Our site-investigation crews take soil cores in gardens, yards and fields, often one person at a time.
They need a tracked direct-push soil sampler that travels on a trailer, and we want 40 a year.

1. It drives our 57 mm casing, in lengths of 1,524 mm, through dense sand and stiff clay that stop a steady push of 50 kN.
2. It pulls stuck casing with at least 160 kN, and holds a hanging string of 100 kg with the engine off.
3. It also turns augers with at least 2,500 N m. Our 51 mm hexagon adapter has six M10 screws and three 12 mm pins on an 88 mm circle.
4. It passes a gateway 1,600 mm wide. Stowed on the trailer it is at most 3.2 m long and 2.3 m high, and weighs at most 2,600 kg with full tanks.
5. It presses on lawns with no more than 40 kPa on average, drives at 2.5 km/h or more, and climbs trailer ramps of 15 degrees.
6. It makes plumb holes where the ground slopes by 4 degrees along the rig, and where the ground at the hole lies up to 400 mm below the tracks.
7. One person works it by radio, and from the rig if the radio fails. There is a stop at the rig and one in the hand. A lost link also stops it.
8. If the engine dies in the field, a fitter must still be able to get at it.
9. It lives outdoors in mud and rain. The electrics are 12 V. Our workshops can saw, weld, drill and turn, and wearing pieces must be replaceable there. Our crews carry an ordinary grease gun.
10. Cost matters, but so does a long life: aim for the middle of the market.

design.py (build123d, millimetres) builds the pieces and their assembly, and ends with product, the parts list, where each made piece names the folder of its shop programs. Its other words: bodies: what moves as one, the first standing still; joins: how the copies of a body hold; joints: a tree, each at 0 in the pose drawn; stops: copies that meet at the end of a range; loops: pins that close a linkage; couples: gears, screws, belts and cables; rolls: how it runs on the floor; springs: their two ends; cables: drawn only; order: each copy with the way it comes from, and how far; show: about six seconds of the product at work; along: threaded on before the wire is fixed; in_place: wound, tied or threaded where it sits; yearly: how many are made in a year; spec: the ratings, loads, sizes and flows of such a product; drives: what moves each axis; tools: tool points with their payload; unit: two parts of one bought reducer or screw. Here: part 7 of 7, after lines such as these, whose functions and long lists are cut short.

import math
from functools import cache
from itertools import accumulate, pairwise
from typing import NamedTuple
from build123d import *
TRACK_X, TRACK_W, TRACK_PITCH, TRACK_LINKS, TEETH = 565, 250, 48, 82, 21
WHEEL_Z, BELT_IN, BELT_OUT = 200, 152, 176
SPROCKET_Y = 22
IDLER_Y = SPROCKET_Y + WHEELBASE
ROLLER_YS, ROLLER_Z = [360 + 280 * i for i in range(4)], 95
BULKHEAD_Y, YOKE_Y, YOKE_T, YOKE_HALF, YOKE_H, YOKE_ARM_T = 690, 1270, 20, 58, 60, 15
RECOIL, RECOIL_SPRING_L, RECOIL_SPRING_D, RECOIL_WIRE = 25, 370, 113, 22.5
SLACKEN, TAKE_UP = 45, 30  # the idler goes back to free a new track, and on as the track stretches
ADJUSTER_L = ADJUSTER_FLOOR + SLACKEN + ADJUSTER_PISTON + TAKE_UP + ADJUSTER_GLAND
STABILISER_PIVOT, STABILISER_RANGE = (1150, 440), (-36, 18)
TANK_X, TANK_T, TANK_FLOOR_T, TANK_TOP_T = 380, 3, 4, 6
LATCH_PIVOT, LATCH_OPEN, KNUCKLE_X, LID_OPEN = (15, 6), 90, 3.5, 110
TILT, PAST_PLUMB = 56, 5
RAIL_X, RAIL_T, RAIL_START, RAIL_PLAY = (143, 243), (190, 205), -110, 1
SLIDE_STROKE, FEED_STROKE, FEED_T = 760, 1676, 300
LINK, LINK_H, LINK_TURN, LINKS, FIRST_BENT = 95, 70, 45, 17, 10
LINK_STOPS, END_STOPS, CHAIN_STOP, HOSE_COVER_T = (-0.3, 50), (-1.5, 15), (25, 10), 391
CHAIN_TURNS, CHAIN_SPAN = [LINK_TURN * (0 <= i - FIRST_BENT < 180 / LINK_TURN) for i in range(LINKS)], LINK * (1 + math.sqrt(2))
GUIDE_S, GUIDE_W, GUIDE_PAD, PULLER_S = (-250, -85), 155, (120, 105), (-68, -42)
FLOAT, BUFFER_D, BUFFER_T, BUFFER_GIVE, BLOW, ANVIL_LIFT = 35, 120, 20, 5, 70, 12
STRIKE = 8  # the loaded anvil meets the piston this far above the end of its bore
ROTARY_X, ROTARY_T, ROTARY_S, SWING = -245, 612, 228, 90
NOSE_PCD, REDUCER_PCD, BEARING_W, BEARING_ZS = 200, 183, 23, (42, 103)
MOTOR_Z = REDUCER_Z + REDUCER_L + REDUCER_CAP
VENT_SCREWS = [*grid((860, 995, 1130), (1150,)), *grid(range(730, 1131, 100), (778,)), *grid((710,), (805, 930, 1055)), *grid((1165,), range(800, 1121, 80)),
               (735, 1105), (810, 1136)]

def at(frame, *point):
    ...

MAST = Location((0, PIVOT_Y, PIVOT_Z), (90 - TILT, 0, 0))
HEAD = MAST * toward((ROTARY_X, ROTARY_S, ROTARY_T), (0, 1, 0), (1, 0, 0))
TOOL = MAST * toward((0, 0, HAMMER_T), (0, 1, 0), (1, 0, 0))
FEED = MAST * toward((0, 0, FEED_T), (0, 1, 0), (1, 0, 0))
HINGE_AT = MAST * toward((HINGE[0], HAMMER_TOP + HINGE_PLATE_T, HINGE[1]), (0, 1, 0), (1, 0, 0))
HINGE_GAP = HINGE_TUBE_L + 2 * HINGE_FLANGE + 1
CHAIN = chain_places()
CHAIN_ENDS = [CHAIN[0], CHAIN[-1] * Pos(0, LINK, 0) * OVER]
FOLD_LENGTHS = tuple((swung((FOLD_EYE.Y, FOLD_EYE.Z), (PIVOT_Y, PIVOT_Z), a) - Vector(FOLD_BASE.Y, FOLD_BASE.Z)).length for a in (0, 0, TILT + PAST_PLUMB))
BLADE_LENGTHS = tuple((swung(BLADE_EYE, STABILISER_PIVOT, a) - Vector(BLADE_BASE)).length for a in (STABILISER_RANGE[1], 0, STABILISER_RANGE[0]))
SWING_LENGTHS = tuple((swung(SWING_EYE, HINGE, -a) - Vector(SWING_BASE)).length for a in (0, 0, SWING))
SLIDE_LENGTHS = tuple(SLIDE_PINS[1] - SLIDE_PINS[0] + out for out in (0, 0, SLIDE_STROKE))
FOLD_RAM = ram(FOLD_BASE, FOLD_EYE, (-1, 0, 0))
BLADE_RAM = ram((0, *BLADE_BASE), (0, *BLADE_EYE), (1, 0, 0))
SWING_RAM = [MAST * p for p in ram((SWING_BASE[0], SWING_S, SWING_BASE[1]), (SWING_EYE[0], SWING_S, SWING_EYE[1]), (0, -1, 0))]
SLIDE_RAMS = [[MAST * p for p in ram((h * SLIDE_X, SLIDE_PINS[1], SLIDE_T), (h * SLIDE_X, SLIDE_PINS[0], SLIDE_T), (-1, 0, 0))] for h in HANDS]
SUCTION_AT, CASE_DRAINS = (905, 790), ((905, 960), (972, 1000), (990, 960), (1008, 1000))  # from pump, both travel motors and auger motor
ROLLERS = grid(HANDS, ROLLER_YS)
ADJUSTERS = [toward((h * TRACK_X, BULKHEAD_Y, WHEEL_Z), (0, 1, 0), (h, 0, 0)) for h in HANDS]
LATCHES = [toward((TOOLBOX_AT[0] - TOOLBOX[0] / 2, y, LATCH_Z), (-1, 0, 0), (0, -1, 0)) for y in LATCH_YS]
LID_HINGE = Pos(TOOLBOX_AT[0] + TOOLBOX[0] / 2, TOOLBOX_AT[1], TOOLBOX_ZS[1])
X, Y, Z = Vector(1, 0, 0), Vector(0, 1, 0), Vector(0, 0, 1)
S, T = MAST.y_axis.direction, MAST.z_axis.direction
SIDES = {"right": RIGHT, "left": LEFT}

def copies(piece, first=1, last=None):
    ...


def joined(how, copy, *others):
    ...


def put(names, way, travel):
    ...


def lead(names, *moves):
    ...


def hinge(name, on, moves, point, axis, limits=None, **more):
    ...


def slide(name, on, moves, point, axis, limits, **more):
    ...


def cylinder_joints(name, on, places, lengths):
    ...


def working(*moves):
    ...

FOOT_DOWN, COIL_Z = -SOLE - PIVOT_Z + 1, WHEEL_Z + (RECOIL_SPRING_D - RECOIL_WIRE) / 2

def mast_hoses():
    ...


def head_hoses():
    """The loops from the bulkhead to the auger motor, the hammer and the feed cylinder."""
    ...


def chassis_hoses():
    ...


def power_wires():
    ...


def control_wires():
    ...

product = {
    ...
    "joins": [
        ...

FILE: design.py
        ["Shoe stud-3", "Carriage cheek-2", "weld"],
        ["Shoe stud-4", "Carriage cheek-2", "weld"],
        ["Hammer top plate-1", "Carriage plate-1", "weld"],
        ["Buffer stop-1", "Hammer top plate-1", "weld"],
        *joined("weld", "Housing side right-1", "Carriage plate-1", "Hammer top plate-1"),
        *joined("weld", "Housing side left-1", "Carriage plate-1", "Hammer top plate-1"),
        *joined("weld", "Hammer housing-1", "Housing side right-1", "Housing side left-1", "Hammer top plate-1"),
        ["Hammer cap-1", "Hammer housing-1", "weld"],
        *joined("weld", "Puller lug-1", "Carriage plate-1", "Housing side right-1"),
        *joined("weld", "Puller lug-2", "Carriage plate-1", "Housing side left-1"),
        ["Guard post-1", "Housing side left-1", "weld"],
        ["Head guard-1", "Guard post-1", "weld"],
        ["Hinge plate-1", "Carriage plate-1", "weld"],
        *joined("weld", "Hinge web-1", "Hammer top plate-1", "Hinge plate-1"),
        ["Bracket plate-1", "Carriage plate-1", "weld"],
        *joined("weld", "Bracket rib-1", "Carriage plate-1", "Bracket plate-1"),
        ["Bracket back-1", "Bracket plate-1", "weld"],
        *joined("weld", "Bracket front-1", "Bracket plate-1", "Bracket back-1"),
        *joined("weld", "Bracket cheek-1", "Carriage plate-1", "Bracket back-1", "Bracket front-1"),
        ["Hose shelf-1", "Bracket plate-1", "weld"],
        ["Hose plate-1", "Hose shelf-1", "weld"],
        ["Hammer buffer-1", "Hammer top plate-1", "glue"],
        ["Anvil wiper-1", "Anvil guide-1", "press"],
        ["Guide bush-1", "Anvil guide-1", "press"],
        ["Carriage wiper-1", "Carriage plate-1", "glue"],
        ["Toe tip-1", "Right toe-1", "weld"],
        ["Toe tip-2", "Left toe-1", "weld"],
        ["Toe sleeve-1", "Right toe-1", "weld"],
        ["Toe sleeve-2", "Right toe-1", "weld"],
        ["Toe sleeve-3", "Right toe-1", "weld"],
        ["Toe sleeve-4", "Left toe-1", "weld"],
        ["Toe sleeve-5", "Left toe-1", "weld"],
        ["Toe sleeve-6", "Left toe-1", "weld"],
        ["Hinge tube-1", "Swing arm-1", "weld"],
        ["Fork web-1", "Swing arm-1", "weld"],
        ["Fork lug-1", "Fork web-1", "weld"],
        ["Neck tube-1", "Swing arm-1", "weld"],
        *joined("weld", "Arm web-1", "Swing arm-1", "Neck tube-1", "Hinge tube-1"),
        *joined("weld", "Neck flange-1", "Neck tube-1", "Hinge tube-1", "Arm web-1"),
        ["Hinge bush-1", "Hinge tube-1", "press"],
        ["Hinge bush-2", "Hinge tube-1", "press"],
        ["Bearing cup-1", "Bearing nose-1", "press"],
        ["Bearing cup-2", "Bearing nose-1", "press"],
        ["Spindle seal-1", "Bearing nose-1", "press"],
        ["Spindle-1", "Bearing cone-1", "press"],
        *[[tie, "Feed barrel-1", "tie"] for tie in copies("Hose tie", 1, 2)],
        ["Chain stop-1", "Hose cover-1", "weld"],
        ["Console side-1", "Console body-1", "weld"],
        ["Console side-2", "Console body-1", "weld"],
        *joined("weld", "Console desk-1", "Console side-1", "Console side-2"),
    ],
    "joints": [
        *[hinge(f"{name} track", "chassis", f"{name} sprocket", (h * TRACK_X, SPROCKET_Y, WHEEL_Z), X) for name, h in SIDES.items()],
        *[slide(f"{name} tension", "chassis", f"{name} adjuster ram", at(place, 0, 0, ADJUSTER_L), Y, [-SLACKEN, TAKE_UP], holds_by=[f"Track adjuster-{n}", f"Adjuster ram-{n}"])
          for n, (name, place) in enumerate(zip(SIDES, ADJUSTERS), 1)],
        *[slide(f"{name} recoil", f"{name} adjuster ram", f"{name} yoke", (h * TRACK_X, YOKE_Y, WHEEL_Z), Y, [-RECOIL, 0]) for name, h in SIDES.items()],
        *[hinge(f"{name} idler", f"{name} yoke", f"{name} idler", (h * TRACK_X, IDLER_Y, WHEEL_Z), X) for name, h in SIDES.items()],
        *[hinge(f"roller {n}", "chassis", f"roller {n}", (h * TRACK_X, y, ROLLER_Z), X) for n, (h, y) in enumerate(ROLLERS, 1)],
        hinge("stabiliser", "chassis", "stabiliser", (0, *STABILISER_PIVOT), X, STABILISER_RANGE),
        hinge("fold", "chassis", "cradle", MAST.position, X, [0, TILT + PAST_PLUMB]),
        slide("slide", "cradle", "mast", at(MAST, 0, 0, RAIL_T[0]), S, [-SLIDE_STROKE, 0]),
        slide("feed", "mast", "carriage", FEED.position, S, [0, FEED_STROKE]),
        slide("float", "carriage", "hammer", TOOL.position, S, [0, FLOAT], holds_by="load"),
        slide("percussion", "hammer", "hammer piston", TOOL.position, S, [0, BLOW]),
        slide("anvil", "carriage", "anvil", at(TOOL, 0, 0, GUIDE_S[1]), S, [0, ANVIL_LIFT + FLOAT], holds_by="load", after={"float": FLOAT, "percussion": BLOW}),
        # Swung in, the spindle stands between the toes, 248 ahead of the hammer: the rig backs up by that much to auger the same hole.
        hinge("swing", "carriage", "rotary head", at(HINGE_AT, 0, 0, HINGE_GAP / 2), S, [0, SWING]),
        hinge("auger", "rotary head", "spindle", at(HEAD, 0, 0, BEARING_ZS[1]), S),
        hinge("auger rotor", "rotary head", "auger rotor", at(HEAD, 0, 0, MOTOR_Z), S),
        *cylinder_joints("stabiliser", "chassis", BLADE_RAM, BLADE_LENGTHS),
        *cylinder_joints("fold", "chassis", FOLD_RAM, FOLD_LENGTHS),
        *cylinder_joints("swing", "carriage", SWING_RAM, SWING_LENGTHS),
        *[joint for name, places in zip(SIDES, SLIDE_RAMS) for joint in cylinder_joints(f"{name} slide", "cradle", places, SLIDE_LENGTHS)],

        *[hinge(f"latch {n}", "chassis", f"latch {n}", at(place, 0, *LATCH_PIVOT), -Y, [0, LATCH_OPEN], holds_by=[f"Latch base-{n}", f"Latch lever-{n}"])
          for n, place in enumerate(LATCHES, 1)],
        hinge("toolbox lid", "chassis", "toolbox lid", at(LID_HINGE, KNUCKLE_X, 0, 0), Y, [0, LID_OPEN], holds_by="hand",
              after={"fold": TILT, "latch 1": LATCH_OPEN, "latch 2": LATCH_OPEN}),
        hinge("chain pin 1", "carriage", "link 1", CHAIN[0].position, -X, END_STOPS),
        *[hinge(f"chain pin {n}", f"link {n - 1}", f"link {n}", place.position, -X, [stop - drawn for stop in LINK_STOPS], limp=True)
          for n, (place, drawn) in enumerate(zip(CHAIN, CHAIN_TURNS), 1) if n > 1],
    ],
    "loops": [{"between": pair, "at": place.position, "axis": place.x_axis.direction} for *pair, place in (
        ("stabiliser rod", "stabiliser", BLADE_RAM[1]), ("fold rod", "cradle", FOLD_RAM[1]), ("swing rod", "rotary head", SWING_RAM[1]),
        (f"link {LINKS}", "cradle", CHAIN_ENDS[1]), *[(f"{name} slide rod", "mast", eye * Rot(0, 0, 90)) for name, (_, eye) in zip(SIDES, SLIDE_RAMS)])],
    "stops": [
        {"joint": "fold", "at": 0, "between": ["Cradle spine-1", "Rest pad-1"]},
        *[{"joint": "slide", "at": end, "between": ["Slide rod-1", "Slide barrel-1"]} for end in (-SLIDE_STROKE, 0)],
        *[{"joint": "feed", "at": end, "between": ["Feed barrel-1", "Feed rod-1"]} for end in (0, FEED_STROKE)],
        {"joint": "float", "at": 0, "between": ["Hammer body-1", "Anvil guide-1"]},
        {"joint": "float", "at": FLOAT, "between": ["Hammer body-1", "Hammer buffer-1"]},
        *[{"joint": "percussion", "at": end, "between": ["Hammer piston-1", "Hammer body-1"]} for end in (0, BLOW)],
        *[{"joint": f"latch {n}", "at": LATCH_OPEN, "between": [f"Latch lever-{n}", f"Latch base-{n}"]} for n in (1, 2)],
        {"joint": "toolbox lid", "at": 0, "between": ["Toolbox lid-1", "Toolbox-1"]},
        {"joint": "toolbox lid", "at": LID_OPEN, "between": ["Lid hinge leaf-1", "Box hinge leaf-1"]},
        {"joint": "chain pin 1", "at": END_STOPS[0], "between": ["Outer link-1", "Chain stop-1"]},
        {"joint": "anvil", "at": 0, "between": ["Anvil-1", "Anvil guide-1"]},
        {"joint": "anvil", "at": ANVIL_LIFT + FLOAT, "between": ["Anvil-1", "Hammer body-1"]},
        *[{"joint": f"{name} recoil", "at": end, "between": [f"Yoke head-{n}", f"{piece}-{n}"]}
          for n, name in enumerate(SIDES, 1) for end, piece in ((0, "Recoil nut, thread lock"), (-RECOIL, "Adjuster ram"))],
        *[{"joint": f"{name} tension", "at": end, "between": [f"Adjuster ram-{n}", f"Track adjuster-{n}"]}
          for n, name in enumerate(SIDES, 1) for end in (-SLACKEN, TAKE_UP)],
    ],
    "couples": [
        *[{"follows": f"{name} idler", "drive": f"{name} track", "between": [f"Idler-{n}", f"Sprocket-{n}"], "belt": f"Rubber track-{n}"} for n, name in enumerate(SIDES, 1)],
        {"follows": "auger rotor", "drive": "auger", "ratio": 4, "between": ["Reducer sun-1", "Reducer carrier-1"], "unit": True},
    ],
    "rolls": {"along": -Y, "wheels": [[f"{name} track", f"Sprocket-{n}"] for n, name in enumerate(SIDES, 1)], "driven_by": "right track"},
    "springs": [{"copy": f"Recoil spring-{n}", "from": [f"{name} yoke", [h * TRACK_X, YOKE_Y, COIL_Z]], "to": [f"{name} adjuster ram", [h * TRACK_X, YOKE_Y - RECOIL_SPRING_L, COIL_Z]]}
                for n, (name, h) in enumerate(SIDES.items(), 1)],
    # Fold, slide and stabiliser are limited to 160 bar, the hammer to 210, the tracks to 220; the rest take the pump's 234.
    # The pump runs 20 bar over the highest load: that throttles 1.2 kW in hammering, 2 kW in augering and 2.3 kW in tracking. With the losses of pump
    # and motors the oil takes up about 7 kW, which the cooler gives to the engine fan's air at a difference of 25 K.
    # A cylinder is rated on its rod side and peaks on its full bore. Its "brake" is its lock valve
    "drives": [
        *[{"joint": f"{name} track", "by": [f"Travel motor-{n}", f"Travel hub-{n}"], "rated": 2500, "peak": 4700, "speed": 320, "brake": True} for n, name in enumerate(SIDES, 1)],
        {"joint": "stabiliser", "by": ["Stabiliser barrel-1", "Stabiliser rod-1"], "rated": 5000, "peak": 7000, "speed": 5, "brake": True},
        {"joint": "fold", "by": ["Fold barrel-1", "Fold rod-1"], "rated": 10000, "peak": 15000, "speed": 8, "brake": True},
        {"joint": "slide", "by": ["Slide barrel-1", "Slide rod-1"], "rated": 37000, "peak": 60000, "speed": 80, "brake": True},  # both cylinders together
        {"joint": "feed", "by": ["Feed rod-1", "Feed barrel-1"], "rated": 142000, "peak": 189700, "speed": 187, "brake": True},
        {"joint": "percussion", "by": ["Hammer body-1", "Hammer piston-1"], "rated": 3700, "peak": 6100, "speed": 4500},
        {"joint": "swing", "by": ["Swing barrel-1", "Swing rod-1"], "rated": 840, "peak": 1200, "speed": 20, "brake": True},
        {"joint": "auger", "by": ["Auger motor-1", "Auger motor shaft-1"], "rated": 3015, "peak": 3250, "speed": 520},
    ],
    # Rods are pulled by the lugs on the hammer housing, augers by the spindle. The feed gets its full pressure only while the park switch sees
    # the rotary head swung aside; otherwise the feed limit valve holds it to 55 bar, and so the pull on spindle, swing arm and hinge to 45 kN.
    "tools": [{"on": "Anvil guide-1", "at": at(TOOL, 0, 0, GUIDE_S[0]), "payload_kg": 100}, {"on": "Spindle-1", "at": at(HEAD, 0, 0, 6), "payload_kg": 100}],
    # Supplies. Oil: tank, pump (91 L/min, 234 bar), shut-off valve, valve bank, cooler, return filter, tank; pump and motors each have
    #   a case drain of their own to the tank. The main relief valve opens from the pump line to the return, ahead of the shut-off valve.
    #   Centred spools vent the load signal, so the engine starts and idles against 20 bar, 11 N m. With a dead engine the hand pump feeds
    #   the bank behind the shut-off valve, and the fold section's hand override raises the mast off the hood.
    # 12 V (14.4 V charging): battery and 60 A alternator.
    #   Starter rail, 400 A: battery, main fuse on its pole, master switch, starter and back through the engine block, 50 mm2, the plus cables
    #   in conduit; the jump post lies on it. An earth strap ties the block to a bare spot on the deck.
    #   Control rail, 11 A: master switch, breaker, main switch, stop button, driver board and back to the battery, 4 mm2. The stop button takes
    #   the current from every valve coil and from the engine's stop solenoid: spools centre, lock valves shut, travel brakes close.
    #   Coil rail, 8 A: through the board's relay, which the receiver's stop output holds in, and a 10 A fuse for each of the two looms. The stop
    #   button on the operator's transmitter, or a lost link, drops it. The shut-off valve is open only while a lever is moved.
    # Each drive has one valve section, two coils of 1.5 A on two channels of the driver board, and a pair of hoses:
    #   right and left travel motor with brake (DN10); slide, fold, stabiliser and swing cylinders (DN5); feed cylinder, hammer and auger motor
    #   (DN12), through the drag chain. The receiver works three of these coils at once at most; shut-off and feed limit valve have a channel each.
    # The board's two outlets feed the engine's controller with stop solenoid and senders (2.4 A, 5 A fuse) and the receiver (0.6 A, 2 A fuse).
    #   Joysticks, mode and start switch, lamp and park switch go to the receiver, whose outputs reach the board by two 11-core cables; its CAN line
    #   starts the engine and brings back warnings and the fuel level. Each control cable holds all the cores of its load.
    "cables": [*mast_hoses(), *head_hoses(), *chassis_hoses(), *power_wires(), *control_wires()],
    "order": [
        {"group": "chassis", "steps": [
            {"group": "right frame", "steps": [
                put(["Left beam half-1"], Z, 50),
                put(["Right beam half-1"], -X, 30),
                put(copies("Yoke guide", 1, 4), Y, 190),
                put(["Beam bulkhead-1"], -Z, 190),
                put([*copies("Front diaphragm", 1, 2), *copies("Rear diaphragm", 1, 2)], -Z, 210),
                put(["Beam cap-1"], -Y, 30),
                put(["Motor plate-1"], X, 30),
            ]},
            {"group": "left frame", "steps": [
                put(["Left beam half-2"], Z, 50),
                put(["Right beam half-2"], -X, 30),
                put(copies("Yoke guide", 5, 8), Y, 190),
                put(["Beam bulkhead-2"], -Z, 190),
                put([*copies("Front diaphragm", 3, 4), *copies("Rear diaphragm", 3, 4)], -Z, 210),
                put(["Beam cap-2"], -Y, 30),
                put(["Motor plate-2"], -X, 30),
            ]},
            put(copies("Cross beam", 1, 2), Z, 110),
            put(["@right frame"], -X, 30),
            put(["@left frame"], X, 30),
            put(copies("Frame plate", 1, 2), Z, 440),
            put(copies("Frame gusset", 1, 8), Z, 440),
            put(["Stabiliser boss-1"], -X, 330),
            put(["Stabiliser boss-2"], X, 330),
            put(["Anchor tube-1"], Z, 150),
            put(copies("Frame lug", 1, 2), Z, 440),
            put(copies("Frame lug", 3, 4), Y, 480),
            put(["Front plate-1"], -Y, 150),
            put(["Rear plate-1"], Y, 30),
            put(copies("Outrigger", 1, 4), Z, 220),
            put(["Deck plate-1"], Z, 30),
            put(["Right wing-1", "Left wing-1"], -Y, 150),
            put(["Skirt-1"], -X, 30),
            put(["Skirt-2"], X, 30),
            put(["Rub rail-1"], -X, 30),
            put(["Rub rail-2"], X, 30),
            put(["Rear rail-1"], Y, 40),
            put(copies("Pivot lug", 1, 2), -Y, 260),
            put(copies("Hood post", 1, 4), Z, 530),
            put(copies("Hood bow", 1, 2), Z, 70),
            put(["Radiator frame-1"], Y, 100),
            put(["Switch plate-1"], Z, 630),
            put(copies("Rest post", 1, 2), Z, 630),
            put(copies("Rest cap", 1, 2), Z, 40),
            put(copies("Battery stop", 1, 2), Z, 630),
        ]},
        put(["@chassis"], Z, 50),
        put(copies("Rest pad", 1, 2), Z, 50),
        put(copies("Deck grommet", 1, 4), Z, 30),
        put(["Frame grommet-1"], X, 30),
        put(["Frame grommet-2"], -X, 30),
        put(["Pivot bush-1"], -X, 370),
        put(["Pivot bush-2"], X, 370),
        put(["Pivot bush-3"], -X, 370),
        put(["Pivot bush-4"], X, 370),
        {"group": "stabiliser", "steps": [
            put(["Stabiliser tube-1"], Z, 50),
            put(copies("Stabiliser arm", 1, 2), -Y, 720),
            put(copies("Stabiliser lug", 1, 2), -Y, 720),
            put(["Stabiliser end-1"], -X, 30),
            put(["Stabiliser end-2"], X, 30),
            put(["Rack rail-1"], Z, 60),
        ]},
        put(["@stabiliser"], Y, 670),
        put(["Stabiliser pin-1"], -X, 440),
        put(["Stabiliser pin-2"], X, 440),
        lead(["Stabiliser nut-1"], X * 45, -Z * 410),
        lead(["Stabiliser nut-2"], -X * 45, -Z * 410),
        lead(["Stabiliser barrel-1", "Stabiliser rod-1"], Y * 20, -Z * 550),
        lead(copies("Stabiliser cylinder pin", 1, 2), X * 110, -Z * 550),
        lead(copies("Stabiliser cylinder nut, thread lock", 1, 2), -X * 40, -Z * 540),
        {"group": "right adjuster", "steps": [
            put(["Track adjuster-1", "Adjuster ram-1"], Z, 50),
            put(["Recoil spring-1"], Y, 420),
            {"group": "right yoke", "steps": [
                put(["Yoke head-1"], Z, 50),
                put(copies("Yoke arm", 1, 2), Z, 90),
            ]},
            put(["@right yoke"], Y, 80),
            put(["Recoil nut, thread lock-1"], Y, 240),
        ]},
        put(["@right adjuster"], Y, 1270),
        {"group": "left adjuster", "steps": [
            put(["Track adjuster-2", "Adjuster ram-2"], Z, 50),
            put(["Recoil spring-2"], Y, 420),
            {"group": "left yoke", "steps": [
                put(["Yoke head-2"], Z, 50),
                put(copies("Yoke arm", 3, 4), Z, 90),
            ]},
            put(["@left yoke"], Y, 80),
            put(["Recoil nut, thread lock-2"], Y, 240),
        ]},
        put(["@left adjuster"], Y, 1270),
        lead(copies("Adjuster nut, thread lock", 1, 2), -Y * 35, -Z * 160),
        lead(["Idler axle-1", "Idler-1"], Y * 20, -Z * 290),
        lead(["Idler axle-2", "Idler-2"], Y * 20, -Z * 310),
        put(["Idler bolt, thread lock-1"], -X, 90),
        lead(["Idler bolt, thread lock-2"], X * 60, -Z * 170),
        put(["Idler bolt, thread lock-3"], X, 90),
        lead(["Idler bolt, thread lock-4"], -X * 60, -Z * 170),
        put(["Roller axle-1", "Roller-1"], -Z, 100),
        put(["Roller axle-2", "Roller-2"], -Z, 100),
        put(["Roller axle-3", "Roller-3"], -Z, 100),
        put(["Roller axle-4", "Roller-4"], -Z, 100),
        put(["Roller axle-5", "Roller-5"], -Z, 100),
        put(["Roller axle-6", "Roller-6"], -Z, 100),
        put(["Roller axle-7", "Roller-7"], -Z, 100),
        put(["Roller axle-8", "Roller-8"], -Z, 100),
        lead(["Roller bolt, thread lock-1"], -X * 40, -Z * 70),
        lead(["Roller bolt, thread lock-2"], X * 40, -Z * 70),
        lead(["Roller bolt, thread lock-3"], -X * 40, -Z * 70),
        lead(["Roller bolt, thread lock-4"], X * 40, -Z * 70),
        lead(["Roller bolt, thread lock-5"], -X * 40, -Z * 70),
        lead(["Roller bolt, thread lock-6"], X * 40, -Z * 70),
        lead(["Roller bolt, thread lock-7"], -X * 40, -Z * 70),
        lead(copies("Roller bolt, thread lock", 8, 9), X * 40, -Z * 70),
        lead(["Roller bolt, thread lock-10"], -X * 40, -Z * 70),
        lead(["Roller bolt, thread lock-11"], X * 40, -Z * 70),
        lead(["Roller bolt, thread lock-12"], -X * 40, -Z * 70),
        lead(["Roller bolt, thread lock-13"], X * 40, -Z * 70),
        lead(["Roller bolt, thread lock-14"], -X * 40, -Z * 70),
        lead(["Roller bolt, thread lock-15"], X * 40, -Z * 70),
        lead(["Roller bolt, thread lock-16"], -X * 40, -Z * 70),
        put(["Travel motor-1", "Travel hub-1"], -X, 310),
        put(["Travel motor-2", "Travel hub-2"], X, 310),
        lead(copies("Travel motor screw", 1, 2), X * 110, -Z * 170),
        lead(copies("Travel motor screw", 3, 7), X * 110, -Y * 290),
        lead(["Travel motor screw-8"], X * 110, -T * 280),
        lead(["Travel motor screw-9"], -X * 110, -Z * 170),
        lead(["Travel motor screw-10"], -X * 110, -T * 280),
        lead(copies("Travel motor screw", 11, 15), -X * 110, -Y * 290),
        lead(["Travel motor screw-16"], -X * 110, -Z * 110),
        put(["Sprocket-1"], -X, 140),
        put(["Sprocket-2"], X, 140),
        put(copies("Sprocket screw", 1, 8), -X, 160),
        put(copies("Sprocket screw", 9, 16), X, 160),
        {"put": ["Rubber track-1"], "in_place": "wound"},  # levered over its wheels with the adjuster slack
        {"put": ["Rubber track-2"], "in_place": "wound"},  # levered over its wheels with the adjuster slack
        put(["Earth lug-1", *copies("Cable clip", 1, 3)], Z, 750),
        put(["Earth screw, thread lock-1", *copies("Clip screw, thread lock", 1, 3)], Z, 750),
        lead(["Radiator seal-1"], -Y * 20, Z * 640),
        lead(copies("Radiator mount", 1, 4), -Y * 20, Z * 640),
        put(copies("Radiator nut, thread lock", 1, 4), Y, 340),
        {"group": "cooling pack", "steps": [
            put(["Radiator-1"], Z, 50),
            put(["Oil cooler-1"], -Y, 60),
            put(copies("Cooler screw, thread lock", 1, 4), -Y, 90),
        ]},
        lead(["@cooling pack"], -Y * 30, Z * 640),
        lead(copies("Radiator nut, thread lock", 5, 8), -Y * 60, Z * 640),
        {"group": "engine on its mounts", "steps": [
            put(["Engine-1"], Z, 50),
            put(copies("Engine mount", 1, 4), -Z, 130),
            lead(copies("Engine nut, thread lock", 1, 2), Z * 20, -X * 90),
            lead(copies("Engine nut, thread lock", 3, 4), Z * 20, X * 90),
        ]},
        lead(["@engine on its mounts"], -Y * 13, Z * 700),
        lead(["Mount bolt, thread lock-1", "Mount bolt, thread lock-3"], -Z * 170, Y * 200, -Z * 530),
        put(["Mount bolt, thread lock-2", "Mount bolt, thread lock-4"], -Z, 720),
        put(["Pump-1"], -Y, 1190),
        put(copies("Pump screw", 1, 2), -Y, 1170),
        put(["Muffler-1"], Z, 160),
        put(copies("Muffler screw", 1, 2), Z, 400),
        put(["Air cleaner-1"], Z, 450),
        put(copies("Air cleaner screw, thread lock", 1, 2), Z, 460),
        lead(["Intake hose-1"], -Y * 30, Z * 520),
        put(["Battery-1"], Z, 870),
        put(copies("Clamp pad", 1, 2), Z, 680),
        put(copies("Battery clamp", 1, 2), Z, 870),
        put(copies("Clamp screw, thread lock", 1, 2), Z, 880),
        put(["Main fuse-1"], Z, 700),
        lead(["Master switch-1"], Y * 60, Z * 820),
        lead(["Jump post-1", "Breaker-1"], -Y * 70, Z * 870),
        lead(["Switch nut-1"], -Y * 60, Z * 820),
        lead(["Switch nut-2"], Y * 70, Z * 820),
        lead(["Switch nut-3"], Y * 90, Z * 870),
        {"group": "fuel tank", "steps": [
            put(["Fuel tank floor-1"], Z, 50),
            put(["Drain boss-2"], -Z, 30),
            put(["Fuel tank shell-1"], Z, 30),
            put(["Fuel tank wall-1"], Z, 540),
            put(["Fuel tank top-1"], Z, 30),
            put(["Filler neck-1"], Z, 30),
        ]},
        put(["@fuel tank"], Z, 870),
        put(["Fuel sender-1"], Z, 840),
        put(copies("Sender screw, thread lock", 1, 2), Z, 350),
        put(["Valve box-1"], Z, 870),
        put(["Valve bank-1"], Z, 870),
        put(["Shut-off valve-1", "Feed limit valve-1", "Main relief valve-1", "Hand pump-1"], Z, 820),
        put(copies("Valve screw, thread lock", 1, 4), Z, 880),
        put(["Valve box grommet-1"], Z, 30),
        {"group": "board in its case", "steps": [
            put(["Board case-1"], Z, 50),
            put(["Driver board-1"], Z, 90),
            put(copies("Board screw", 1, 6), Z, 90),
            put(copies("Cable gland", 1, 7), X, 30),
        ]},
        put(["@board in its case"], Z, 870),
        put(copies("Case screw, thread lock", 1, 4), Z, 890),
        put(["Board case lid-1"], Z, 800),
        put(copies("Case lid screw", 1, 4), Z, 810),
        put(["Valve box lid-1"], Z, 800),
        put(copies("Valve lid screw", 1, 3), X, 50),
        {"group": "oil tank", "steps": [
            put(["Oil tank floor-1"], Z, 50),
            put(["Drain boss-1"], -Z, 30),
            put(["Oil tank shell-1"], Z, 30),
            put(["Oil tank baffle-1"], -X, 330),
            put(["Oil tank wall-1"], Z, 550),
            put(["Oil tank top-1"], Z, 30),
            put(["Suction stub-1"], -X, 50),
            put(copies("Drain stub", 1, 5), -X, 50),
        ]},
        put(["@oil tank"], Z, 870),
        put(copies("Tank screw, thread lock", 1, 7), Z, 880),
        lead(copies("Drain plug", 1, 2), -Z * 180, Y * 150, Z * 110, Y * 250),
        put(["Sight glass-1"], -Y, 1110),
        lead(["Sight glass nut-1"], Y * 120, Z * 530),
        lead(["Sight glass nut-2"], Y * 120, Z * 530),
        put(["Cover gasket-1"], Z, 330),
        put(["Cleaning cover-1"], Z, 330),
        put(copies("Cleaning cover screw, thread lock", 1, 8), Z, 330),
        put(["Return filter-1"], Z, 560),
        put(["Breather-1"], Z, 410),
        put(copies("Filter screw, thread lock", 1, 4), Z, 330),
        put(["Receiver-1"], -Y, 270),
        put(copies("Receiver screw, thread lock", 1, 2), -Y, 270),
        {"group": "hood", "steps": [
            put(["Hood side-1"], Z, 50),
            put(copies("Vent nut", 1, len(VENT_SCREWS)), X, 50),
            put(["Hood front-1"], X, 40),
            put(["Hood rear-1"], X, 320),
            put(["Hood scoop-1"], Z, 100),
        ]},
        put(["@hood"], Z, 870),
        put(copies("Hood foot screw, thread lock", 1, 3), Z, 880),
        {"group": "centre cover", "steps": [
            put(["Centre cover-1"], Z, 50),
            put(["Cover cheek right-1"], -X, 30),
            put(["Cover cheek left-1"], X, 30),
            put(["Cover trim-1"], -X, 30),
        ]},
        put(["@centre cover"], Z, 870),
        put(copies("Cover foot screw, thread lock", 1, 2), Z, 880),
        put(copies("Trim screw", 1, 2), -Y, 800),
        put(copies("Trim screw", 3, 5), Vector(0, -0.702, 0.712), 650),
        put(copies("Trim screw", 6, 7), Vector(0, -0.393, 0.92), 440),
        {"group": "hood top", "steps": [
            put(["Hood top-1"], Z, 50),
            put(["Hood top end-1"], X, 80),
            put(["Hood top end-2"], -X, 80),
            put(copies("Hatch nut", 1, 8), -Z, 160),
        ]},
        put(["@hood top"], Z, 320),
        put(copies("Hood screw", 1, 4), -Y, 1110),
        put(copies("Hood screw", 5, 8), Y, 290),
        put(copies("Hatch", 1, 2), Z, 180),
        put(copies("Hatch screw", 1, 8), Z, 190),
        put(["Filler cap-1"], Z, 170),
        put(["Vent panel-1"], -X, 40),
        put(copies("Vent screw", 1, len(VENT_SCREWS)), -X, 50),
        {"group": "toolbox", "steps": [
            put(["Toolbox plinth-1"], Z, 50),
            put(copies("Plinth spacer", 1, 2), -Z, 80),
        ]},
        put(["@toolbox"], Z, 870),
        put(["Toolbox-1"], Z, 800),
        put(copies("Toolbox screw", 1, 2), Z, 890),
        {"group": "toolbox lid", "steps": [
            put(["Toolbox lid-1"], Z, 50),
            put(["Lid hinge leaf-1", "Box hinge leaf-1"], X, 30),
        ]},
        put(["@toolbox lid"], Z, 700),
        put(copies("Lid hinge screw", 1, 3), X, 1100),
        put(["Latch base-1", "Latch lever-1"], -X, 50),
        put(["Latch base-2", "Latch lever-2"], -X, 50),
        put(copies("Latch screw", 1, 4), -X, 50),
        {"group": "derrick", "steps": [
            {"group": "cradle", "steps": [
                put(["Cradle pan-1"], T, 50),
                put(copies("Cradle web", 1, 2), T, 750),
                put(copies("Cradle rib", 1, 3), T, 270),
                put(copies("Cradle spine", 1, 2), T, 460),
                put(copies("Cradle bed", 1, 2), T, 850),
                put(copies("Keeper spacer", 1, 2), T, 840),
                put(["Cradle ear-1"], -X, 30),
                put(["Cradle ear-2"], X, 30),
                put(copies("Cradle lug", 1, 2), -T, 610),
                put(["Cradle hook-1"], -T, 200),
                put(["Tray arm-1"], -T, 90),
                put(["Chain tray-1"], T, 100),
                put(["Tray cover-1"], T, 430),
                put(copies("Tray rib", 1, 3), T, 360),
                put(["Console arm-1"], X, 30),
                put(["Console plate-1"], T, 550),
            ]},
            put(["@cradle"], T, 50),
            put(["Hose pad-1"], S, 420),
            lead(copies("Hose pad bolt", 1, 4), -T * 25, S * 420),
            put(copies("Hose pad nut, thread lock", 1, 4), T, 400),
            put(copies("Side strip", 1, 4), T, 920),
            lead(copies("Side strip screw, thread lock", 1, 4), X * 40, T * 840),
            lead(copies("Side strip screw, thread lock", 5, 8), -X * 40, T * 840),
            lead(copies("Slide nipple", 1, 2), -X * 10, T * 840),
            lead(copies("Slide nipple", 3, 4), X * 10, T * 840),
            put(copies("Bed strip", 1, 4), T, 920),
            put(copies("Bed strip screw, thread lock", 1, 8), T, 840),
            put(["Slide barrel-1", "Slide rod-1"], -S, 990),
            put(["Slide barrel-2", "Slide rod-2"], -S, 1060),
            put(["Anchor pin-1"], -X, 360),
            put(["Anchor pin-2"], X, 450),
            lead(["Anchor nut, thread lock-1"], X * 60, T * 710),
            lead(["Anchor nut, thread lock-2"], -X * 60, T * 710),
            lead(["Anchor nipple-1"], X * 30, T * 710),
            lead(["Anchor nipple-2"], -X * 30, T * 710),
            {"group": "mast", "steps": [
                put(["Foot plate-1"], S, 50),
                put(copies("Foot wall", 1, 2), -S, 30),
                put(["Foot doubler-1"], -S, 90),
                put(copies("Foot rib", 1, 2), -S, 200),
                put(copies("Foot web", 1, 2), -S, 150),
                put(["Toe plate-1"], -X, 110),
                put(["Toe plate-2"], X, 110),
                put(copies("Slide lug", 1, 2), -T, 170),
                put(copies("Mast web", 1, 2), S, 2370),
                put(copies("Mast rail", 1, 2), -T, 1670),
                put(copies("Mast lip", 1, 2), T, 1540),
                put(copies("Mast tie", 1, 4), -T, 1200),
            ]},
            put(["@mast"], -S, 2170),
            put(copies("Clevis pin", 1, 2), -T, 190),
            put(copies("Clevis nut, thread lock", 1, 2), T, 680),
            put(copies("Clevis nipple", 1, 2), T, 640),
            put(copies("Keeper shim", 1, 2), T, 1590),
            {"group": "right keeper", "steps": [
                {"group": "right keeper bar", "steps": [
                    put(["Keeper-1"], T, 50),
                    put(["Keeper hook-1", "Keeper hook-3"], T, 330),
                ]},
                put(["@right keeper bar"], T, 50),
                put(copies("Keeper strip", 1, 2), -T, 260),
                put(copies("Keeper strip screw, thread lock", 1, 4), -T, 240),
            ]},
            put(["@right keeper"], T, 1590),
            {"group": "left keeper", "steps": [
                {"group": "left keeper bar", "steps": [
                    put(["Keeper-2"], T, 50),
                    put(["Keeper hook-2", "Keeper hook-4"], T, 330),
                ]},
                put(["@left keeper bar"], T, 50),
                put(copies("Keeper strip", 3, 4), -T, 260),
                put(copies("Keeper strip screw, thread lock", 5, 8), -T, 240),
            ]},
            put(["@left keeper"], T, 1590),
            put(copies("Keeper screw", 1, 16), T, 1330),
            {"group": "carriage with its cylinder", "steps": [
                {"group": "carriage", "steps": [
                    put(["Carriage plate-1"], T, 50),
                    put(["Thrust plate-1"], -T, 140),
                    put(["Steady plate-1"], -T, 330),
                    put(["Carriage cheek-1"], -X, 80),
                    put(["Carriage cheek-2"], X, 80),
                    put(copies("Shoe stud", 1, 2), -X, 80),
                    put(copies("Shoe stud", 3, 4), X, 80),
                    put(["Hammer top plate-1"], T, 130),
                    put(["Buffer stop-1"], -S, 540),
                    put(["Housing side right-1", "Housing side left-1"], T, 600),
                    put(["Hammer housing-1"], T, 600),
                    put(["Hammer cap-1"], T, 160),
                    put(copies("Puller lug", 1, 2), T, 460),
                    put(["Guard post-1"], X, 110),
                    put(["Head guard-1"], T, 210),
                    put(["Hinge web-1"], S, 180),
                    put(["Hinge plate-1"], S, 120),
                    put(["Bracket plate-1"], -X, 110),
                    put(["Bracket rib-1"], -X, 730),
                    put(["Bracket back-1"], -S, 850),
                    put(["Bracket front-1"], -S, 830),
                    put(["Bracket cheek-1"], -X, 550),
                    put(["Hose shelf-1"], S, 110),
                    put(["Hose plate-1"], T, 320),
                ]},
                put(["@carriage"], T, 50),
                lead(copies("Shoe shim", 1, 2), -X * 14, -T * 520),
                lead(copies("Shoe shim", 3, 4), X * 14, -T * 520),
                lead(copies("Slide shoe", 1, 2), -X * 14, -T * 520),
                lead(copies("Slide shoe", 3, 4), X * 14, -T * 520),
                put(copies("Shoe washer", 1, 4), -X, 510),
                put(copies("Shoe washer", 5, 8), X, 40),
                put(copies("Shoe screw, thread lock", 1, 4), -X, 550),
                put(copies("Shoe screw, thread lock", 5, 8), X, 80),
                put(["Feed barrel-1", "Feed rod-1"], -S, 2380),
                put(copies("Feed flange screw, thread lock", 1, 4), -S, 340),
                put(["Hammer buffer-1"], -S, 650),
                put(["Large plug-1", *copies("Small plug", 1, 2)], -X, 620),
                lead(["Small plug-3"], -X * 15, T * 300),
                put(copies("Side liner", 1, 2), -S, 680),
                put(copies("Face liner", 1, 2), -S, 680),
                put(["Hammer body-1", "Hammer piston-1"], -S, 600),
                {"group": "anvil in its guide", "steps": [
                    put(["Anvil guide-1"], S, 50),
                    put(["Anvil wiper-1"], S, 130),
                    put(["Guide bush-1"], S, 130),
                    put(["Anvil-1"], S, 180),
                ]},
                put(["@anvil in its guide"], -S, 280),
                put(copies("Guide bolt, thread lock", 1, 4), T, 210),
                put(["Guide nipple-1"], X, 130),
                put(["Carriage wiper-1"], -S, 110),
            ]},
            put(["@carriage with its cylinder"], S, 2490),
            put(["Feed rod nut-1"], -S, 260),
            put(copies("Mast stop", 1, 2), S, 60),
            lead(copies("Mast stop screw, thread lock", 1, 2), X * 40, S * 60),
            lead(copies("Mast stop screw, thread lock", 3, 4), -X * 40, S * 60),
            {"group": "right toe", "steps": [
                put(["Right toe-1"], T, 50),
                put(["Toe tip-1"], T, 70),
                put(copies("Toe sleeve", 1, 3), -X, 100),
            ]},
            put(["@right toe"], -X, 400),
            {"group": "left toe", "steps": [
                put(["Left toe-1"], T, 50),
                put(["Toe tip-2"], T, 70),
                put(copies("Toe sleeve", 4, 6), X, 100),
            ]},
            put(["@left toe"], X, 370),
            put(copies("Toe washer", 1, 3), -X, 430),
            put(copies("Toe washer", 4, 6), X, 400),
            put(copies("Toe bolt", 1, 3), -X, 450),
            put(copies("Toe bolt", 4, 6), X, 420),
            lead(copies("Toe washer", 7, 9), X * 40, -S * 300),
            lead(copies("Toe washer", 10, 12), -X * 40, -S * 300),
            lead(copies("Toe nut", 1, 3), X * 40, -S * 300),
            lead(copies("Toe nut", 4, 6), -X * 40, -S * 300),
            {"group": "rotary head", "steps": [
                {"group": "swing arm", "steps": [
                    put(["Swing arm-1"], S, 50),
                    put(["Hinge tube-1"], S, 130),
                    put(["Fork web-1"], -S, 90),
                    put(["Fork lug-1"], -S, 60),
                    put(["Arm web-1"], S, 130),
                    put(["Neck tube-1"], S, 230),
                    put(["Neck flange-1"], S, 170),
                ]},
                put(["@swing arm"], S, 50),
                put(["Hinge bush-1"], S, 80),
                put(["Hinge bush-2"], -S, 180),
                {"group": "spindle in its nose", "steps": [
                    put(["Bearing nose-1"], S, 50),
                    put(["Bearing cup-1", "Bearing cone-1"], -S, 170),
                    put(["Spindle seal-1"], -S, 140),
                    put(["Spindle-1"], -S, 300),  # a sleeve through the nose backs the lower cone
                    put(["Bearing cup-2", "Bearing cone-2"], S, 130),
                    put(["Spindle nut-1"], S, 140),
                ]},
                put(["@spindle in its nose"], -S, 200),
                lead(copies("Nose screw", 2, 4), S * 45, -T * 160),
                lead(["Nose screw-1", *copies("Nose screw", 5, 8)], S * 45, T * 220),
                put(["Reducer housing-1", "Reducer carrier-1", "Reducer sun-1"], S, 190),
                put(copies("Reducer screw", 1, 16), S, 210),
                put(["Auger motor-1", "Auger motor shaft-1"], S, 120),
                put(copies("Auger motor screw", 1, 4), S, 230),
                put(copies("Motor elbow", 1, 2), -X, 90),
                put(["Drain fitting-1"], -T, 280),
                put(["Bleed plug-1"], T, 40),
            ]},
            put(["@rotary head"], (T - X).normalized(), 920),
            put(["Hinge pin-1"], S, 1490),
            put(["Hinge pin screw, thread lock-1", "Hinge nipple-1"], S, 1350),
            put(["Park switch-1"], S, 1350),
            put(["Park switch nut-1"], S, 1350),
            {"group": "swing cylinder", "steps": [
                put(["Swing barrel-1", "Swing rod-1"], T, 50),
                put(copies("Swing elbow", 1, 2), SWING_RAM[0].y_axis.direction, 30),
            ]},
            put(["@swing cylinder"], -X, 440),
            put(copies("Swing pin", 1, 2), S, 1830),
            put(["Swing nut, thread lock-1"], -S, 770),
            lead(["Swing nut, thread lock-2"], -S * 40, -X * 430),
            put(["Swing nipple-1"], -S, 730),
            lead(["Swing nipple-2"], -S * 20, -Y * 620),
            lead(["Hammer elbow-1"], -X * 40, -Y * 640),
            lead(["Hammer fitting-1"], -X * 40, T * 1070),
            put(copies("Feed elbow", 1, 2), T, 120),
            lead(copies("Bulkhead elbow", 1, 2), -S * 45, T * 1120),
            lead(["Bulkhead elbow-3"], -S * 45, T * 80, -X * 400),
            lead(copies("Bulkhead elbow", 4, 5), -S * 45, T * 1080),
            lead(["Bulkhead elbow-6"], -S * 45, -Y * 80, -X * 390),
            put(copies("Bulkhead nut", 1, 6), S, 1580),
            put(copies("Hose end", 1, 6), S, 1560),
            lead(["Small elbow-1"], -S * 70, T * 1130),
            put(["Small bulkhead nut-1"], S, 1570),
            lead([*copies("Chain end", 1, 2), *copies("Outer link", 1, 9), *copies("Inner link", 1, 8)], S * 70, T * 70, -X * 360),
            put(copies("Chain screw, thread lock", 1, 4), -T, 1030),
            put(copies("Chain nut", 1, 2), T, 860),
            lead(copies("Chain nut", 3, 4), T * 15, S * 55, T * 110, -X * 420),
            {"group": "hose cover", "steps": [
                put(["Hose cover-1"], T, 50),
                put(["Chain stop-1"], -T, 140),
            ]},
            lead(["@hose cover"], T * 20, S * 1510),
            lead(copies("Hose cover bolt, thread lock", 1, 3), -X * 20, T * 1020),
            lead(["Hose cover bolt, thread lock-4"], X * 20, Z * 850),
            lead(copies("Hose cover bolt, thread lock", 5, 6), X * 20, T * 920),
            lead(copies("Hose cover nut", 1, 3), X * 20, -T * 70, -X * 170),
            lead(copies("Hose cover nut", 4, 6), -X * 20, -T * 70, -X * 370),
            {"put": copies("Hose tie", 1, 2), "in_place": "tied"},
            {"group": "console", "steps": [
                put(["Console body-1"], T, 50),
                put(copies("Console side", 1, 2), T, 430),
                put(["Console desk-1"], T, 140),
            ]},
            put(["@console"], T, 1470),
            put(copies("Console screw, thread lock", 1, 4), T, 1140),
            put(["Console grommet-1"], -T, 30),
            put(copies("Joystick", 1, 3), Vector(0, -0.07, 0.998), 1130),
            put(["Stop button-1"], Vector(0, -0.07, 0.998), 1130),
            lead(copies("Desk nut", 1, 4), Vector(0, 0.07, -0.998) * 40, -S * 190, T * 1030),
            {"group": "switch panel", "steps": [
                put(["Console panel-1"], T, 50),
                put(copies("Selector switch", 1, 2), T, 90),
                put(["Warning lamp-1"], T, 90),
                put(copies("Panel nut", 1, 3), -T, 60),
            ]},
            put(["@switch panel"], T, 810),
            put(copies("Panel screw", 1, 4), T, 800),
        ]},
        lead(["Fold barrel-1", "Fold rod-1"], Z * 20, T * 1230),
        put(["@derrick"], T, 1250),
        lead(["Pivot pin-1"], -X * 150, -Y * 750),
        lead(["Pivot pin-2"], X * 150, -Y * 750),
        lead(["Pivot nut-1"], X * 60, -Z * 670),
        lead(["Pivot nut-2"], -X * 60, -Z * 670),
        lead(["Fold cylinder pin-1"], -X * 110, Y * 1570),
        put(["Fold cylinder pin-2"], -X, 760),
        lead(["Fold cylinder nut, thread lock-1"], X * 40, Y * 1570),
        put(["Fold cylinder nut, thread lock-2"], X, 660),
        lead(["Cylinder nipple-1"], X * 40, Y * 1560),
        put(["Cylinder nipple-2"], X, 650),
        lead(copies("Cylinder nipple", 3, 4), -X * 40, -Z * 610),
        put(["Pivot nipple-1"], -X, 310),
        put(["Pivot nipple-2"], X, 310),
        put(["Pivot nipple-3"], -X, 310),
        put(["Pivot nipple-4"], X, 310),
    ],
    "show": working(
        (1, {"right track": 360, "left track": 360}),  # drive up
        (1.5, {"fold": TILT, "stabiliser": -23.9}),
        (0.5, {"slide": FOOT_DOWN}),
        (1.2, {"feed": FEED_STROKE}),
        (0.2, {"anvil": ANVIL_LIFT + FLOAT, "float": FLOAT, "percussion": BLOW}),  # set the hammer on the drive cap
        *[(0.15, {"feed": FEED_STROKE - 120 * blow, "percussion": STRIKE if blow % 2 else BLOW}) for blow in range(1, 9)],  # hammer the rod in
        (0.7, {"swing": SWING, "anvil": 0, "float": 0, "percussion": 0}),
        (1.2, {"feed": 150, "auger": 1080})),  # drill
    "spec": {"grams": 2240000, "volts": 12, "use": "vehicle, outdoor",
             "flows": [{"of": "oil", "in": [TANK_X + 100, *SUCTION_AT], "out": [TANK_X - 40, *SUCTION_AT], "bore": 34}]},
}
